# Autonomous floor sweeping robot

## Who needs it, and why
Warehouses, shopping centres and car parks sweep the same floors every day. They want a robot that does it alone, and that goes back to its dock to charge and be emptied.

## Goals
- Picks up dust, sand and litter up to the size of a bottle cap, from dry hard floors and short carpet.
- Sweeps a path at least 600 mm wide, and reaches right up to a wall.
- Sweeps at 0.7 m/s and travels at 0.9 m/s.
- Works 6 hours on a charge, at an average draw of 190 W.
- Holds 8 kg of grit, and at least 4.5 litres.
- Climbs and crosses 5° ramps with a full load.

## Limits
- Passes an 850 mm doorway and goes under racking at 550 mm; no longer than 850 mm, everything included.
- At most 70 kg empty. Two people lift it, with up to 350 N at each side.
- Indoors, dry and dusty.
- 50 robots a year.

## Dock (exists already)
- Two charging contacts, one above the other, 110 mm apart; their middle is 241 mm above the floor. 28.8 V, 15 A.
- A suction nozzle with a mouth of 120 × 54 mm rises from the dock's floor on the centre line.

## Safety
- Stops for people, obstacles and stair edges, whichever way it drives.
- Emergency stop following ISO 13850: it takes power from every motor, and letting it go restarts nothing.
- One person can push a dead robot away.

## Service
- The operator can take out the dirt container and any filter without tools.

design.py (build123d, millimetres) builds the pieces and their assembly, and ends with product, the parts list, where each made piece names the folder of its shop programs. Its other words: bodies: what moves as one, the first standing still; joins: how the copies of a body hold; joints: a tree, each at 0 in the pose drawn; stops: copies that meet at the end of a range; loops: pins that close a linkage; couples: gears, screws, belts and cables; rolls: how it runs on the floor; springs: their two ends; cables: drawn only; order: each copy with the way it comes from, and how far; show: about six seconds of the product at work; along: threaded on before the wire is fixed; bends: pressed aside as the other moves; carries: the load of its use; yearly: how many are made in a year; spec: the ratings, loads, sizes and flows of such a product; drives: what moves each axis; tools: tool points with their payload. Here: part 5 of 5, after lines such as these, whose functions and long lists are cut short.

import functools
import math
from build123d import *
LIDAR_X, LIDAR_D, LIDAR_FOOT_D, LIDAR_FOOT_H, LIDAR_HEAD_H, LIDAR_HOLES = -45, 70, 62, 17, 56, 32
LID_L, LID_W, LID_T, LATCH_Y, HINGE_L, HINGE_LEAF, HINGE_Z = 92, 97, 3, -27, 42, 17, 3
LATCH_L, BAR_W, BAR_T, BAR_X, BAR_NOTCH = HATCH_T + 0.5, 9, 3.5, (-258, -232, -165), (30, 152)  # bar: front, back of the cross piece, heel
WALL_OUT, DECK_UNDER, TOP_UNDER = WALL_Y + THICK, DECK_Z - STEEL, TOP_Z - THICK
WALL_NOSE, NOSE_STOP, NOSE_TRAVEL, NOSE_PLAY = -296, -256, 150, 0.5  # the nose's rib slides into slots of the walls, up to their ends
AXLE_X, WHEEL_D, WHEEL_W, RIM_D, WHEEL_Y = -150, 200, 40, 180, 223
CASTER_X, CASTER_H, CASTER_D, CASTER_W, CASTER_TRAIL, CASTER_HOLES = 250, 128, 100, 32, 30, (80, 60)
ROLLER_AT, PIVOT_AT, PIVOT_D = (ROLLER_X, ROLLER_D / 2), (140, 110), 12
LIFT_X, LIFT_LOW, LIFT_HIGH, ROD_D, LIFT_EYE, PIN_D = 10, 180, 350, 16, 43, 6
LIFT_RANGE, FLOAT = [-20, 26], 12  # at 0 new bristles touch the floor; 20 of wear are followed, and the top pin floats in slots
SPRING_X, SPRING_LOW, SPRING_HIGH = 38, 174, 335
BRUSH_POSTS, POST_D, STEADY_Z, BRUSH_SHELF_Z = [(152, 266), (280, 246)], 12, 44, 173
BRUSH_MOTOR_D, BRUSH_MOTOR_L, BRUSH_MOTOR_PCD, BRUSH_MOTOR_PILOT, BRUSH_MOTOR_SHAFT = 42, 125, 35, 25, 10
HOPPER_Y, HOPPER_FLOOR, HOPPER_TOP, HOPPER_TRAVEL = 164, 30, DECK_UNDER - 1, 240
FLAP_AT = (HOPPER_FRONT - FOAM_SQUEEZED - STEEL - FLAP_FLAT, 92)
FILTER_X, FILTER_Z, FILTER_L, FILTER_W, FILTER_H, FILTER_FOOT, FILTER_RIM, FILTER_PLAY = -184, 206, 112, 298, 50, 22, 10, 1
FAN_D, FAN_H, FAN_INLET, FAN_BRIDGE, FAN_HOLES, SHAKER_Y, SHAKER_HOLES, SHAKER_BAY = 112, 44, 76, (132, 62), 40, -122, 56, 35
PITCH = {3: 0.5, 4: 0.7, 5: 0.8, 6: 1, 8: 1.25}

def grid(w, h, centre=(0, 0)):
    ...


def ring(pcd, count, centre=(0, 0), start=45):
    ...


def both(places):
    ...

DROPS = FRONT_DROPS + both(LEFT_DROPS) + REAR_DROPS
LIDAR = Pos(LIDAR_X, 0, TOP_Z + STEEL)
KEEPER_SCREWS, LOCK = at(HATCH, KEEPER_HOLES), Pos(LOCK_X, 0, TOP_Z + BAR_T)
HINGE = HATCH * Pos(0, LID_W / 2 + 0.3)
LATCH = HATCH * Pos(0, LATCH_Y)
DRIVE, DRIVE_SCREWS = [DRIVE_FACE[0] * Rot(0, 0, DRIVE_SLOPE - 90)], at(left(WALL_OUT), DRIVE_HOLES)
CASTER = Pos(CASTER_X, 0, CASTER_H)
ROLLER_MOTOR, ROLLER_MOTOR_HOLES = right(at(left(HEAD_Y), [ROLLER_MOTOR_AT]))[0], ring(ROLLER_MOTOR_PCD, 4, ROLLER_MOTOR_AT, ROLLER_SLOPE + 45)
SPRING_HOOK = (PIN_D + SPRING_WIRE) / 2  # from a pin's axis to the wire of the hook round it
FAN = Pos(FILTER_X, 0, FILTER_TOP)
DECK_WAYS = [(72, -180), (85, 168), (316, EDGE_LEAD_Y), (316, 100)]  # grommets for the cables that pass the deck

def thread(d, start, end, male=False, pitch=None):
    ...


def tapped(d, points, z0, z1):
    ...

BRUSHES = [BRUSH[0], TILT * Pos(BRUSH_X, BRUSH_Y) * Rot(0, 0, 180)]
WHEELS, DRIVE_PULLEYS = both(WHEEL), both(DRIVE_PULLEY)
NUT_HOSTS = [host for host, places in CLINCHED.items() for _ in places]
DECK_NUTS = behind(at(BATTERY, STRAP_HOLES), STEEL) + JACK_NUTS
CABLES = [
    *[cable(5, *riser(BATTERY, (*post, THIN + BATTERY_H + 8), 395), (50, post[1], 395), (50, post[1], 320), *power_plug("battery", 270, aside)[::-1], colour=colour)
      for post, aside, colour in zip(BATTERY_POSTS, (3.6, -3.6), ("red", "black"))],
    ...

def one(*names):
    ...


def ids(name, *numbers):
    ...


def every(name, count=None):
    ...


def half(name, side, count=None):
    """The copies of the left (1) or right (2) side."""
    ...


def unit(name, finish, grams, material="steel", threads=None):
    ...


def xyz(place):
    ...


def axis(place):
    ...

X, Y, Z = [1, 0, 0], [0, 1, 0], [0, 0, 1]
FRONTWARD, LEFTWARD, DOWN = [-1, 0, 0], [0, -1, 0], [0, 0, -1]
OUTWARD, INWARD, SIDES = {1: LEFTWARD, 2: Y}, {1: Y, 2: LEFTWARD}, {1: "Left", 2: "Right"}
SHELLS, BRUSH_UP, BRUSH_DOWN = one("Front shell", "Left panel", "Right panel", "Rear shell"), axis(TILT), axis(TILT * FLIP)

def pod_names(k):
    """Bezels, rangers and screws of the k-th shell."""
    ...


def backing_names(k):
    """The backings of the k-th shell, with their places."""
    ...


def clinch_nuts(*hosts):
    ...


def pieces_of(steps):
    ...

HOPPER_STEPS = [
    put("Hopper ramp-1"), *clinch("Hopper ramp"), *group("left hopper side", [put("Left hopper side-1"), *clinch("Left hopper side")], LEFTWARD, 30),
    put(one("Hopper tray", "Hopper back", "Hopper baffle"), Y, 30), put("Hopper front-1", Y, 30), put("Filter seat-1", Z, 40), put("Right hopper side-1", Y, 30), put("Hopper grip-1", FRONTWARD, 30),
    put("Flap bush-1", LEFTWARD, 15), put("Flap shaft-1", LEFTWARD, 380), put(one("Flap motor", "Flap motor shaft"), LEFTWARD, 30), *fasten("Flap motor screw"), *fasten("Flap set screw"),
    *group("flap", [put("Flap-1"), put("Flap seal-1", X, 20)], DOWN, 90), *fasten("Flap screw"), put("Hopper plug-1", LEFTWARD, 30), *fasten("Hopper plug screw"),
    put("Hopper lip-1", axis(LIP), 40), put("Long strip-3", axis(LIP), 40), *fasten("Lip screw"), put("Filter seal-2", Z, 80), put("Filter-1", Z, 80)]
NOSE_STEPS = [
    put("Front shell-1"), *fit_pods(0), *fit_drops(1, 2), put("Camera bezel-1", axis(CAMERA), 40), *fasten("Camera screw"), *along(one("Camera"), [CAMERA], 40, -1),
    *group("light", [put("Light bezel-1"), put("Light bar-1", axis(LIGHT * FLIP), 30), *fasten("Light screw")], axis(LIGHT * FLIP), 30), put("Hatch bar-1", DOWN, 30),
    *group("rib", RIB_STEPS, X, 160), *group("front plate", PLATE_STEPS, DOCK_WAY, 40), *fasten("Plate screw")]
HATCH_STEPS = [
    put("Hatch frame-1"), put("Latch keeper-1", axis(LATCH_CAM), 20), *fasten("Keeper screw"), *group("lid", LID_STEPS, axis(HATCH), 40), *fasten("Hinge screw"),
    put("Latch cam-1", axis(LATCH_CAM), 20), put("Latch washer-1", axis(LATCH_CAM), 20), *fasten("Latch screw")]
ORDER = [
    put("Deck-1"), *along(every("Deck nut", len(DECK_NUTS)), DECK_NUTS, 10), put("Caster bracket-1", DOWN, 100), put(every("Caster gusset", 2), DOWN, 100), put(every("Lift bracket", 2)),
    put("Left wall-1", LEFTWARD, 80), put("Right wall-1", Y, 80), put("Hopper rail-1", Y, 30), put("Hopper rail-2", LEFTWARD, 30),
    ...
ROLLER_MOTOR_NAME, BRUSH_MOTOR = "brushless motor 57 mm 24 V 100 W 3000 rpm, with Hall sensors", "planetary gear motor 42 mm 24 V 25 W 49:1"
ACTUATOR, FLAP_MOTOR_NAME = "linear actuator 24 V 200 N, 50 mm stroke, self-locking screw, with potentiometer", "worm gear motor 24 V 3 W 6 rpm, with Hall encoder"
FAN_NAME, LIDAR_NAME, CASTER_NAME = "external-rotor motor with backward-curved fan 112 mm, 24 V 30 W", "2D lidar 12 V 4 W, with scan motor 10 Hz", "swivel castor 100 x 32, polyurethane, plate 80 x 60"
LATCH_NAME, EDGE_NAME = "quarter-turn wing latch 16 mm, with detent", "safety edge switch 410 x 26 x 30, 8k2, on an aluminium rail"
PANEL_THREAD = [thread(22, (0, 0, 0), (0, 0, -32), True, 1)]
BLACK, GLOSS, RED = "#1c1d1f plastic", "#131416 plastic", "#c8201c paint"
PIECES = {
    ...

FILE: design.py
    "Brush motor": unit(BRUSH_MOTOR, "black paint", 700, threads=tapped(4, ring(BRUSH_MOTOR_PCD, 4), 0, -10)), "Brush motor shaft": unit(BRUSH_MOTOR, "steel", 25),
    "Lift actuator": unit(ACTUATOR, "dark grey paint", 420, "aluminium"), "Lift rod": unit(ACTUATOR, "stainless steel", 70),
    "Flap motor": unit(FLAP_MOTOR_NAME, "zinc steel", 160), "Flap motor shaft": unit(FLAP_MOTOR_NAME, "steel", 6),
    "Fan stator": unit(FAN_NAME, "black paint", 220, "aluminium", tapped(4, ring(FAN_HOLES, 4), 0, -8)), "Fan impeller": unit(FAN_NAME, BLACK, 200, "PA6"),
    "Filter": unit("pleated panel filter 298 x 112 x 50, with a rigid frame", "#e6dfc8 paper", 300, "paper"), "Shaker": unit("vibration motor 24 V 5 W, 6000 rpm, 25 N", "zinc steel", 130),
    "Battery": unit("LiFePO4 battery 25.6 V 50 Ah, with protection board, CAN, thermistor and 40 A fuse", "#27456b plastic", 12000, "ABS"),
    "Computer": unit("fanless computer 12 V 15 W, with inertial sensor and radio", "blackened steel", 600, "aluminium"),
    "Motor driver": unit("brushless motor driver 24 V 15 A, CAN, with brake output", "blackened steel", 140, "aluminium"),
    "Ultrasonic ranger": unit("ultrasonic ranger 5 V, two 16 mm transducers, bus addressed", "#b4b6ba plastic", 10, "aluminium"),
    "Drop sensor": unit("time-of-flight distance sensor 5 V", BLACK, 4, "ABS"), "Camera": unit("wide-angle camera module 5 V 1 W, USB", "#3a4a66 plastic", 25, "PC"),
    "Light bar": unit("LED light bar 24 V 5 W", "white plastic", 70, "PC"), "Status lamp": unit("LED indicator lamp 24 V 0.3 W, green", "#35e02a plastic", 4, "PC"),
    "Lidar foot": unit(LIDAR_NAME, BLACK, 130, "aluminium", tapped(4, grid(LIDAR_HOLES, LIDAR_HOLES), 0, 10)), "Lidar head": unit(LIDAR_NAME, "#d8231c plastic", 110, "PC"),
    "Stop button": unit("emergency stop switch 22 mm, two break contacts 24 V 3 A", "#d8231c plastic", 45, "PA6", PANEL_THREAD),
    "Key switch": unit("key switch 22 mm 24 V 3 A: off, on, and a sprung start", "chrome", 45, "zinc", PANEL_THREAD), "Service socket": unit("USB panel socket 22 mm", BLACK, 20, "PA6", PANEL_THREAD),
    "Fixed hinge leaf": unit("torque hinge 42 x 34", BLACK, 9, "zinc"), "Lid hinge leaf": unit("torque hinge 42 x 34", BLACK, 7, "zinc"),
    "Latch body": unit(LATCH_NAME, BLACK, 8, "zinc", [thread(16, (0, 0, 0), (0, 0, -LATCH_L), True, 1)]), "Latch knob": unit(LATCH_NAME, BLACK, 12, "zinc", tapped(3, [(0, 0)], -LATCH_L - 2, -LATCH_L + 6)),
    "Latch nut": unit("panel nut M16 x 1", "zinc steel", 3, threads=[thread(16, (0, 0, 0), (0, 0, 3), pitch=1)]), "Latch cam": unit("flat latch cam 22, square hole", "zinc steel", 4),
}
BODIES = {
    "frame": one("Deck"),
    **{f"{SIDES[s].lower()} wheel": [f"Wheel hub-{s}", f"Tyre-{s}", f"Wheel pulley-{s}", f"Outer spacer-{s}", *half("Wheel bearing outer ring", s, 4), *half("Pulley screw", s)] for s in SIDES},
    **{f"{SIDES[s].lower()} motor": [f"Drive motor shaft-{s}", f"Motor pulley-{s}", f"Drive set screw-{s}"] for s in SIDES},
    **{f"{SIDES[s].lower()} brush": [f"{name}-{s}" for name in ("Brush motor shaft", "Brush shaft", "Brush set screw", "Side brush", "Disc washer", "Disc screw")] for s in SIDES},
    "caster fork": one("Caster fork"), "caster wheel": one("Caster wheel"),
    "head": [*one("Hood", "Rear skirt", "Hood wiper", "Roller motor", "Roller belt"), *ids("Pin clip", 1, 3), *clinch_nuts("Hood"),
             *[c for name in ("Skirt screw", "Strip screw", "Housing screw", "Roller motor screw") for c in every(name)],
             *[c for name in ("Head plate", "Lift lug", "Rod pin", "Bearing housing", "Roller bearing outer ring", "Pivot bush", "Side skirt", "Short strip", "Long strip") for c in every(name, 2)]],
    "roller": [*one("Roller shaft", "Roller pulley", "Roller set screw"), *every("Roller brush", 2), *every("Roller screw"), *every("Roller bearing inner ring", 2)],
    "roller motor": one("Roller motor shaft", "Roller pinion", "Pinion set screw"),
    "actuator": [*one("Lift actuator", "Actuator pin"), "Pin clip-2"], "lift rod": one("Lift rod"),
    "flap": [*one("Flap shaft", "Flap", "Flap seal", "Flap motor shaft", "Flap set screw"), *every("Flap screw")],
    "impeller": one("Fan impeller"), "lidar head": one("Lidar head"),
    "lid": [*one("Hatch lid", "Lid hinge leaf", "Latch body", "Latch nut"), *every("Lid screw")], "latch": one("Latch knob", "Latch cam", "Latch washer", "Latch screw"),
    "lock": one("Lock screw"), "filter": one("Filter"),
}
for body, members in (("hopper", pieces_of(HOPPER_STEPS)), ("nose", pieces_of(NOSE_STEPS + HATCH_STEPS) + every("Hatch screw"))):
    BODIES[body] = [name for name in members if not any(name in others for others in BODIES.values())]
JOINS = [
    # MAG stitch welds on the steel, TIG on the aluminium, capacitor discharge on the studs
    *[["Deck-1", name, "weld"] for name in one("Left wall", "Right wall", "Rear bracket", "Caster bracket") + every("Lift bracket", 2)],
    *[[f"{SIDES[s]} wall-1", name, "weld"] for s in SIDES for name in (f"Hopper rail-{s}", *one("Rear bracket", "Bumper bar"))],
    *[[f"Caster gusset-{s}", name, "weld"] for s in SIDES for name in one("Deck", "Caster bracket", f"{SIDES[s]} wall")],
    *[["Hood-1", name, "weld"] for name in every("Head plate", 2) + every("Lift lug", 2)], [*one("Front bracket", "Nose rib"), "weld"],
    *[[a, b, "weld"] for a in one("Hopper tray", "Hopper ramp", "Hopper front", "Hopper back", "Hopper baffle", "Filter seat") for b in one("Left hopper side", "Right hopper side")],
    *[["Hopper front-1", name, "weld"] for name in one("Hopper tray", "Hopper grip", "Filter seat")],
    [*one("Hopper tray", "Hopper ramp"), "weld"],  # from below and from side to side, so that the floor holds sand
    *[[f"Clinch nut-{k}", f"{host}-1", "press"] for k, host in enumerate(NUT_HOSTS, 1)], *[[name, "Deck-1", "press"] for name in every("Deck nut", len(DECK_NUTS))],
    *[[f"Contact stud-{k}", f"Charging contact-{1 + k % 2}", "weld"] for k in range(1, 5)],
    *[[f"Pivot bush-{s}", f"Head plate-{s}", "press"] for s in SIDES], *[[name, f"Wheel hub-{s}", "press"] for s in SIDES for name in half("Wheel bearing outer ring", s, 4)],
    *[[f"Roller bearing inner ring-{s}", "Roller shaft-1", "press"] for s in SIDES], ["Flap bush-1", "Right hopper side-1", "press"],
    *[[name, "Deck-1", "snap"] for name in every("Grommet", len(DECK_WAYS))], [*one("Lead grommet", "Bumper bar"), "snap"],
    *[[f"Steady bush-{s}", f"Steady plate-{s}", "snap"] for s in SIDES], [*one("Safety edge", "Edge rail"), "snap"],
    # polyurethane adhesive under the tyres, adhesive film on the foam, methacrylate elsewhere
    *[[f"Tyre-{s}", f"Wheel hub-{s}", "glue"] for s in SIDES],
    *[[sensor, bezel, "glue"] for k in range(4) for bezel, sensor in zip(*pod_names(k)[:2])], *[[name, shell, "glue"] for k, shell in enumerate(SHELLS) for name in backing_names(k)],
    *[[f"Drop pocket-{k + 1}", SHELLS[min(k // 2, 3)], "glue"] for k in range(len(DROPS))], *[[f"Name plate-{s}", f"{SIDES[s]} panel-1", "glue"] for s in SIDES],
    *[[name, "Rear shell-1", "glue"] for name in one("Pocket rim") + every("Roof lug", 2)], ["Filter seal-2", "Filter seat-1", "glue"],
    *[[*one(a, b), "glue"] for a, b in (("Camera", "Camera bezel"), ("Light bezel", "Front shell"), ("Hatch bar", "Front shell"), ("Status lamp", "Lidar base"), ("Hatch well", "Top deck"),
                                         ("Flap seal", "Flap"), ("Filter seal", "Filter housing"), ("Shaker frame", "Filter seal"), ("Battery pad", "Battery strap"))],
]


def hinge(name, on, moves, point, way, **more):
    return {"name": name, "type": "hinge", "on": on, "moves": moves, "at": list(point), "axis": way, **more}


def slide(name, on, moves, point, way, travel, **more):
    return {"name": name, "type": "slide", "on": on, "moves": moves, "at": list(point), "axis": way, "range": travel, **more}


def in_side_view(point, y=0):
    return point[0], y, point[1]


def drive(joint, by, rated, peak, speed, brake=False):
    return {"joint": joint, "by": by, "rated": rated, "peak": peak, "speed": speed, "brake": brake}


# Service without tools: open the lid, take out the lock screw, pull the nose off, draw the hopper, and lift the filter out of it.
OPENED = {"latch": 90, "lid": 100}
UNLOCKED = {**OPENED, "lock": 360 * 10 / PITCH[5]}
NOSE_OFF = {**UNLOCKED, "nose": NOSE_TRAVEL}
JOINTS = [
    *[joint for s in SIDES for side in [SIDES[s].lower()] for joint in (
        hinge(f"{side} wheel", "frame", f"{side} wheel", xyz(WHEELS[s - 1] * Pos(0, 0, WHEEL_W / 2)), Y),
        hinge(f"{side} motor", "frame", f"{side} motor", xyz(both(DRIVE)[s - 1]), Y),
        hinge(f"{side} brush", "frame", f"{side} brush", xyz(BRUSHES[s - 1] * Pos(0, 0, BRUSH_SHELF_Z)), BRUSH_UP))],
    hinge("caster swivel", "frame", "caster fork", xyz(CASTER * Pos(0, 0, -10)), Z),
    hinge("caster wheel", "caster fork", "caster wheel", (CASTER_X + CASTER_TRAIL, 0, CASTER_D / 2), Y),
    hinge("head", "frame", "head", in_side_view(PIVOT_AT), Y),
    {"name": "float", "type": "turn-slide", "on": "frame", "moves": "actuator", "at": [LIFT_X, 0, LIFT_HIGH], "axis": Z, "about": Y, "range": {"slide": [0, FLOAT]}, "holds_by": "load"},
    slide("roller lift", "actuator", "lift rod", (LIFT_X, 0, LIFT_LOW + 60), Z, LIFT_RANGE, after={"float.slide": 0}),
    hinge("roller", "head", "roller", in_side_view(ROLLER_AT), Y),
    hinge("roller motor", "head", "roller motor", xyz(ROLLER_MOTOR), Y),
    hinge("fan", "frame", "impeller", xyz(FAN * Pos(0, 0, FAN_H)), Z),
    {"name": "lock", "type": "screw", "on": "frame", "moves": "lock", "at": xyz(LOCK), "axis": Z, "pitch": PITCH[5], "range": [0, UNLOCKED["lock"]], "comes_out": True, "after": OPENED},
    slide("nose", "frame", "nose", (NOSE_STOP, 0, DECK_UNDER), FRONTWARD, [0, NOSE_TRAVEL], comes_out=True, after=UNLOCKED),
    slide("hopper", "frame", "hopper", (FILTER_X, 0, HOPPER_TOP), FRONTWARD, [0, HOPPER_TRAVEL], comes_out=True, after=NOSE_OFF),
    slide("filter", "hopper", "filter", (FILTER_X, 0, FILTER_Z), Z, [0, FILTER_H + 15], comes_out=True, after={**NOSE_OFF, "hopper": HOPPER_TRAVEL}, holds_by="hand"),
    hinge("flap", "hopper", "flap", in_side_view(FLAP_AT), Y, range=[0, 90]),
    hinge("lidar", "frame", "lidar head", xyz(LIDAR * Pos(0, 0, 30)), Z),
    hinge("lid", "nose", "lid", xyz(HINGE * Pos(0, 0, HINGE_Z + 0.1)), axis(HINGE * Rot(0, -90, 0)), range=[0, 100], after={"latch": 90}, holds_by=one("Fixed hinge leaf", "Lid hinge leaf")),
    hinge("latch", "lid", "latch", xyz(LATCH), axis(LATCH), range=[0, 90], holds_by=one("Latch body", "Latch knob")),
]
# The leading edges of the side brushes turn inward, and the roller throws back into the hopper.
SWEEP = {"left brush": 1440, "right brush": -1440, "roller": 3600, "fan": 3600, "lidar": 1800}

product = {
    "name": "Autonomous floor sweeper",
    "yearly": 50,
    "pieces": PIECES,
    "bodies": BODIES,
    "joins": JOINS,
    "joints": JOINTS,
    "loops": [{"between": ["lift rod", "head"], "at": [LIFT_X, 0, LIFT_LOW], "axis": Y}],
    "stops": [{"joint": "nose", "at": 0, "between": one("Nose rib", "Left wall")}, {"joint": "hopper", "at": 0, "between": one("Hopper front", "Deck")},
              *[{"joint": "float.slide", "at": end, "between": one("Actuator pin", "Lift bracket")} for end in (0, FLOAT)]],
    "springs": [{"copy": "Head spring-1", "from": ["head", [SPRING_X, 0, SPRING_LOW - SPRING_HOOK]], "to": ["frame", [SPRING_X, 0, SPRING_HIGH + SPRING_HOOK]]}],
    "bends": [one("Hood wiper", "Hopper back"), *[["Rear skirt-1", name] for name in every("Side brush", 2)]],
    "couples": [*[{"follows": f"{SIDES[s].lower()} motor", "drive": f"{SIDES[s].lower()} wheel", "between": [f"Motor pulley-{s}", f"Wheel pulley-{s}"], "belt": f"Drive belt-{s}"} for s in SIDES],
                {"follows": "roller motor", "drive": "roller", "between": one("Roller pinion", "Roller pulley"), "belt": "Roller belt-1"}],
    # A 100 W motor gives 0.32 N m at 3000 rpm: times 25 and 0.8 at a wheel, times 4 and 0.95 at the roller.
    # Lift and flap have no brake of their own; their screw and worm lock themselves
    "drives": [*[drive(f"{SIDES[s].lower()} wheel", [f"Drive motor-{s}", f"Drive motor shaft-{s}"], 6, 15, 720, True) for s in SIDES],
               *[drive(f"{SIDES[s].lower()} brush", [f"Brush motor-{s}", f"Brush motor shaft-{s}"], 2, 4, 540) for s in SIDES],
               drive("roller", one("Roller motor", "Roller motor shaft"), 1.2, 3, 4500), drive("roller lift", one("Lift actuator", "Lift rod"), 200, 300, 10, True),
               drive("fan", one("Fan stator", "Fan impeller"), 0.05, 0.08, 27000), drive("flap", one("Flap motor", "Flap motor shaft"), 2, 3, 36, True),
               drive("lidar", one("Lidar foot", "Lidar head"), 0.01, 0.02, 3600)],
    # It runs both ways: light bar ahead to travel and dock, side brushes ahead to sweep.
    "rolls": {"along": FRONTWARD, "wheels": [["left wheel", "Tyre-1"], ["right wheel", "Tyre-2"], ["caster wheel", "Caster wheel-1"]]},
    "tools": [{"on": "Hopper tray-1", "at": [-170, 0, HOPPER_FLOOR], "payload_kg": 8}],
    "carries": [{"on": one("Hopper tray"), "newtons": 80}],
    "cables": CABLES,
    "order": ORDER,
    "show": [{"move": {"roller lift": LIFT_RANGE[1], "float.slide": 0, "lidar": 360}, "light": True, "seconds": 0.6},
             {"move": {"roll": 300, "lidar": 720, "left brush": 360, "right brush": -360}, "seconds": 1},
             {"move": {"roller lift": 0, "float.slide": 0, "lidar": 1080}, "seconds": 0.6},
             {"move": {"roll": -300, **SWEEP}, "seconds": 2.4, "steady": True},
             {"move": {"roller lift": LIFT_RANGE[1], "float.slide": 0, "flap": 90, "latch": 90}, "seconds": 0.8},
             {"move": {"flap": 0, "lid": 100}, "seconds": 0.8}],
    "spec": {"grams": 60000, "volts": 25.6, "watts": 190, "run_hours": 6,
             "loads": [{"on": f"Handle-{s}", "newtons": 350, "way": Z} for s in SIDES]},
}
